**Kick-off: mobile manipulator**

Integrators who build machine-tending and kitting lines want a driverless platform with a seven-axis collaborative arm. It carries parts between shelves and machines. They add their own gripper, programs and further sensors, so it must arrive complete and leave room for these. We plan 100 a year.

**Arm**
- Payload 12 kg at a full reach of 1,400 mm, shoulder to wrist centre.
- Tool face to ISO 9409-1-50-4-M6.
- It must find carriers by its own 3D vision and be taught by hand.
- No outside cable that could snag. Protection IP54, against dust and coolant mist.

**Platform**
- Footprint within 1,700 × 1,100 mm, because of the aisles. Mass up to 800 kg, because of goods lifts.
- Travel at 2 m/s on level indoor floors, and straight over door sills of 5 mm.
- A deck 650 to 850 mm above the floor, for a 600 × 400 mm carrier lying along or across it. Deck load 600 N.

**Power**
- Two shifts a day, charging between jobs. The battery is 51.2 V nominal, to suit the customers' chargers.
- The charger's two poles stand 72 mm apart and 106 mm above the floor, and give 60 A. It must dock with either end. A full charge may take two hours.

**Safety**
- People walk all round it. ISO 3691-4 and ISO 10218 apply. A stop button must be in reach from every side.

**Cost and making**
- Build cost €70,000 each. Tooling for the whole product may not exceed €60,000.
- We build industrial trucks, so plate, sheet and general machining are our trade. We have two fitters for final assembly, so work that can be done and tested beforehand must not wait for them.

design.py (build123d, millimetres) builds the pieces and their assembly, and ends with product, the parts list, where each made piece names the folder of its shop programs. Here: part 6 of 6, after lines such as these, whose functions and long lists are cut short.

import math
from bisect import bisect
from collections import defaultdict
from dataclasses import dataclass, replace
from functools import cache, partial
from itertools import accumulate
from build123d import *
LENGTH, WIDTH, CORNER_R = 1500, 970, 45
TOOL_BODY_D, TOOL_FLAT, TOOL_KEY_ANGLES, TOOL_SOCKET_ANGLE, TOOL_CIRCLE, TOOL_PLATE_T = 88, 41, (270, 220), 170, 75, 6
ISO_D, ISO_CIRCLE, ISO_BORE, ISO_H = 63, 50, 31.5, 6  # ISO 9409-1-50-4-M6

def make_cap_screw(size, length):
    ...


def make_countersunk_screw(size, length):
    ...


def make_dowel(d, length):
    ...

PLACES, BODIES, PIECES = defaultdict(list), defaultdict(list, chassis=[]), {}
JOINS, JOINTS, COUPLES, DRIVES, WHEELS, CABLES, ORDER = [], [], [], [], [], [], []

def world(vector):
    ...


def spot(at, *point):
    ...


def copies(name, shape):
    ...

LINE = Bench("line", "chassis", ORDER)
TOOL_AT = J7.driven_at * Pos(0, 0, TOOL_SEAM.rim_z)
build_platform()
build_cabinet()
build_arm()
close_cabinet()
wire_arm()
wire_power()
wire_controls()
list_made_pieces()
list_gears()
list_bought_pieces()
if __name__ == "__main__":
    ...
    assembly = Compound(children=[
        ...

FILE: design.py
        *copies("Cap screw M4x45", make_cap_screw(4, 45)),  # Cap screw M4x45
        *copies("Cap screw M4x50", make_cap_screw(4, 50)),  # Cap screw M4x50
        *copies("Cap screw M4x55", make_cap_screw(4, 55)),  # Cap screw M4x55
        *copies("Cap screw M4x60", make_cap_screw(4, 60)),  # Cap screw M4x60
        *copies("Cap screw M4x70", make_cap_screw(4, 70)),  # Cap screw M4x70
        *copies("Cap screw M5x6", make_cap_screw(5, 6)),  # Cap screw M5x6
        *copies("Cap screw M5x8", make_cap_screw(5, 8)),  # Cap screw M5x8
        *copies("Cap screw M5x12", make_cap_screw(5, 12)),  # Cap screw M5x12
        *copies("Cap screw M6x14", make_cap_screw(6, 14)),  # Cap screw M6x14
        *copies("Cap screw M6x16", make_cap_screw(6, 16)),  # Cap screw M6x16
        *copies("Cap screw M6x20", make_cap_screw(6, 20)),  # Cap screw M6x20
        *copies("Cap screw M6x35", make_cap_screw(6, 35)),  # Cap screw M6x35
        *copies("Cap screw M6x55", make_cap_screw(6, 55)),  # Cap screw M6x55
        *copies("Cap screw M6x70", make_cap_screw(6, 70)),  # Cap screw M6x70
        *copies("Cap screw M8x10", make_cap_screw(8, 10)),  # Cap screw M8x10
        *copies("Cap screw M8x14", make_cap_screw(8, 14)),  # Cap screw M8x14
        *copies("Cap screw M8x16", make_cap_screw(8, 16)),  # Cap screw M8x16
        *copies("Cap screw M8x25", make_cap_screw(8, 25)),  # Cap screw M8x25
        *copies("Cap screw M8x30", make_cap_screw(8, 30)),  # Cap screw M8x30
        *copies("Cap screw M8x45", make_cap_screw(8, 45)),  # Cap screw M8x45
        *copies("Cap screw M10x20", make_cap_screw(10, 20)),  # Cap screw M10x20
        *copies("Cap screw M10x30", make_cap_screw(10, 30)),  # Cap screw M10x30
        *copies("Countersunk screw M3x8", make_countersunk_screw(3, 8)),  # Countersunk screw M3x8
        *copies("Countersunk screw M4x12", make_countersunk_screw(4, 12)),  # Countersunk screw M4x12
        *copies("Countersunk screw M10x30", make_countersunk_screw(10, 30)),  # Countersunk screw M10x30
        *copies("Countersunk screw M12x35", make_countersunk_screw(12, 35)),  # Countersunk screw M12x35
        *copies("Dowel 3x10", make_dowel(3, 10)),  # Dowel 3x10
        *copies("Dowel 4x8", make_dowel(4, 8)),  # Dowel 4x8
        *copies("Dowel 5x14", make_dowel(5, 14)),  # Dowel 5x14
        *copies("Dowel 6x16", make_dowel(6, 16)),  # Dowel 6x16
        *copies("Dowel 8x24", make_dowel(8, 24)),  # Dowel 8x24
        *copies("Dowel 8x30", make_dowel(8, 30)),  # Dowel 8x30
    ])

    product = {
        "name": "Mobile manipulator with a seven-axis collaborative arm",
        "yearly": 100,
        "pieces": PIECES,
        "bodies": dict(BODIES),
        "joins": JOINS,
        "joints": JOINTS,
        "couples": COUPLES,
        "drives": DRIVES,
        "tools": [{"on": "Tool flange-1", "at": world(spot(TOOL_AT, 0, 0, TOOL_PLATE_T + ISO_H)), "payload_kg": 12}],
        "rolls": {"along": world((1, 0, 0)), "wheels": WHEELS},
        # 51.2 V, 125 A on 35 mm2: battery, main fuse, and the isolator in the door. Behind it lie the inverter, the control fuse and two contactors in
        #   series. These feed each traction drive (40 A, 100 A peak) through its own 50 A fuse on 10 mm2; all return to the minus bar. The computer lets
        #   the arm work only while the platform stands. Each wheel drive has a motor cable of 4 x 10 mm2, and another for brake and encoder.
        # Charging, 60 A on 10 mm2: the battery's fused port feeds each end through a two-pole contactor of its own, which closes only at the end
        #   that has docked. Seen from the charger, plus is on the right at both ends. The socket in the door lies on the port with no contactor
        #   between, so a hand-held charger wakes and fills a flat battery. Either key switch works the battery's on-off input; at 10 % the battery
        #   switches itself off, and keeps the rest to start and dock with.
        # 230 V, 22 A on 4 mm2: inverter, behind its own breaker, to arm controller. Both, the frame, the shell, the rear panel and the door have
        #   an earth lead to the earth bar on the top plate; arm plate and foot lie on the frame with bare faces.
        # 48 V, 100 A (200 A peak), for motors of 97 A in all: each drive board has a pair of its own, fused in the controller. Size 40: 35 A slow, on
        #   6 mm2 with XT60 plugs. Size 32: 16 A, on 2.5 mm2 with XT60 plugs. Sizes 20 and 17: 8 A, on 1 mm2 with XT30 plugs. Tool board: 2 A, on 0.5 mm2.
        #   The data cable runs from board to board with the CAN bus and the controller's two safe channels, 12 V and 0.2 A each. Each drive board
        #   drives its motor by a three-phase bridge, which a thermistor watches, lifts its brake and holds it at half the voltage, reads its double
        #   encoder, and feeds its ring light. The tool board reads both keys and gives the socket 24 V, 1 A.
        # Camera, 12 V, 0.3 A: a coaxial line of its own from the computer carries its power and 3 Gbit/s, and touches no board. Its 4.7 m and the
        #   coaxial contacts of six hubs lose about 11 dB of the 19 that GMSL2 allows.
        # 24 V, 10 A: converter, behind the control fuse, to the safety controller's fused terminals, and from there to computer, scanners, fans,
        #   light strip, contactor coils and the brake release's standby battery.
        # Data: the computer has Ethernet to both scanners, safety controller, arm controller, radio and service panels, and CAN to both traction
        #   drives and the battery. The radio has an antenna behind a window on each side.
        # Stops: the six buttons and both scanners are inputs of the safety controller. A scanner's outer field slows platform and arm. In its inner
        #   field the motors brake, the platform at 1.5 m/s2; when the time for that has run out, both safe channels drop. Each of them alone takes the
        #   torque off every axis and lets the springs close its brake, with no processor in the way. A button does the same, and then drops all
        #   contactors and the joint bus; the arm controller stays on. Should the power fail, a wheel's brake pulls with 800 N, and its tyre grips with 1000.
        # Hand guiding: the mode selector in the door and the enabling switch in its socket are two-channel inputs of the safety controller. Only with
        #   the key turned and the switch held half way are the inner fields muted; the platform's contactors are then off, and each board's
        #   monitor holds its axis to the speed that gives 250 mm/s at the tool. The tool's keys only choose how the arm follows.
        # Brake release: while its button is held, it lifts both wheel brakes, or the brake of one axis through the joint bus and both safe channels,
        #   with the isolator off or the battery flat. The shorted motor lets that axis sink slowly.
        "cables": CABLES,
        "order": ORDER,
        "show": [
            {"move": {"roll": 500}, "seconds": 1.2},
            {"move": {"axis 1": 99, "axis 2": -75, "axis 3": -10, "axis 4": 46, "axis 5": 7, "axis 6": 19}, "seconds": 1.5},
            {"move": {"axis 3": 20, "axis 5": -40, "axis 7": 180}, "seconds": 0.9},
            {"move": {"axis 1": 9, "axis 2": -60, "axis 3": -10, "axis 4": -4, "axis 5": 7, "axis 6": 54, "axis 7": 0}, "seconds": 1.4},
            {"move": {"roll": 0, "axis 1": 0, "axis 2": 0, "axis 3": 0, "axis 4": 0, "axis 5": 0, "axis 6": 0}, "seconds": 1.3}],
        "carries": [{"on": ["Lid-1"], "newtons": 600}],
        "spec": {"grams": 650000,
                 "size": [WIDTH, LENGTH, None], "volts": 51.2, "mates": [["Tool flange-1", f"PCD {ISO_CIRCLE}"]]},
    }
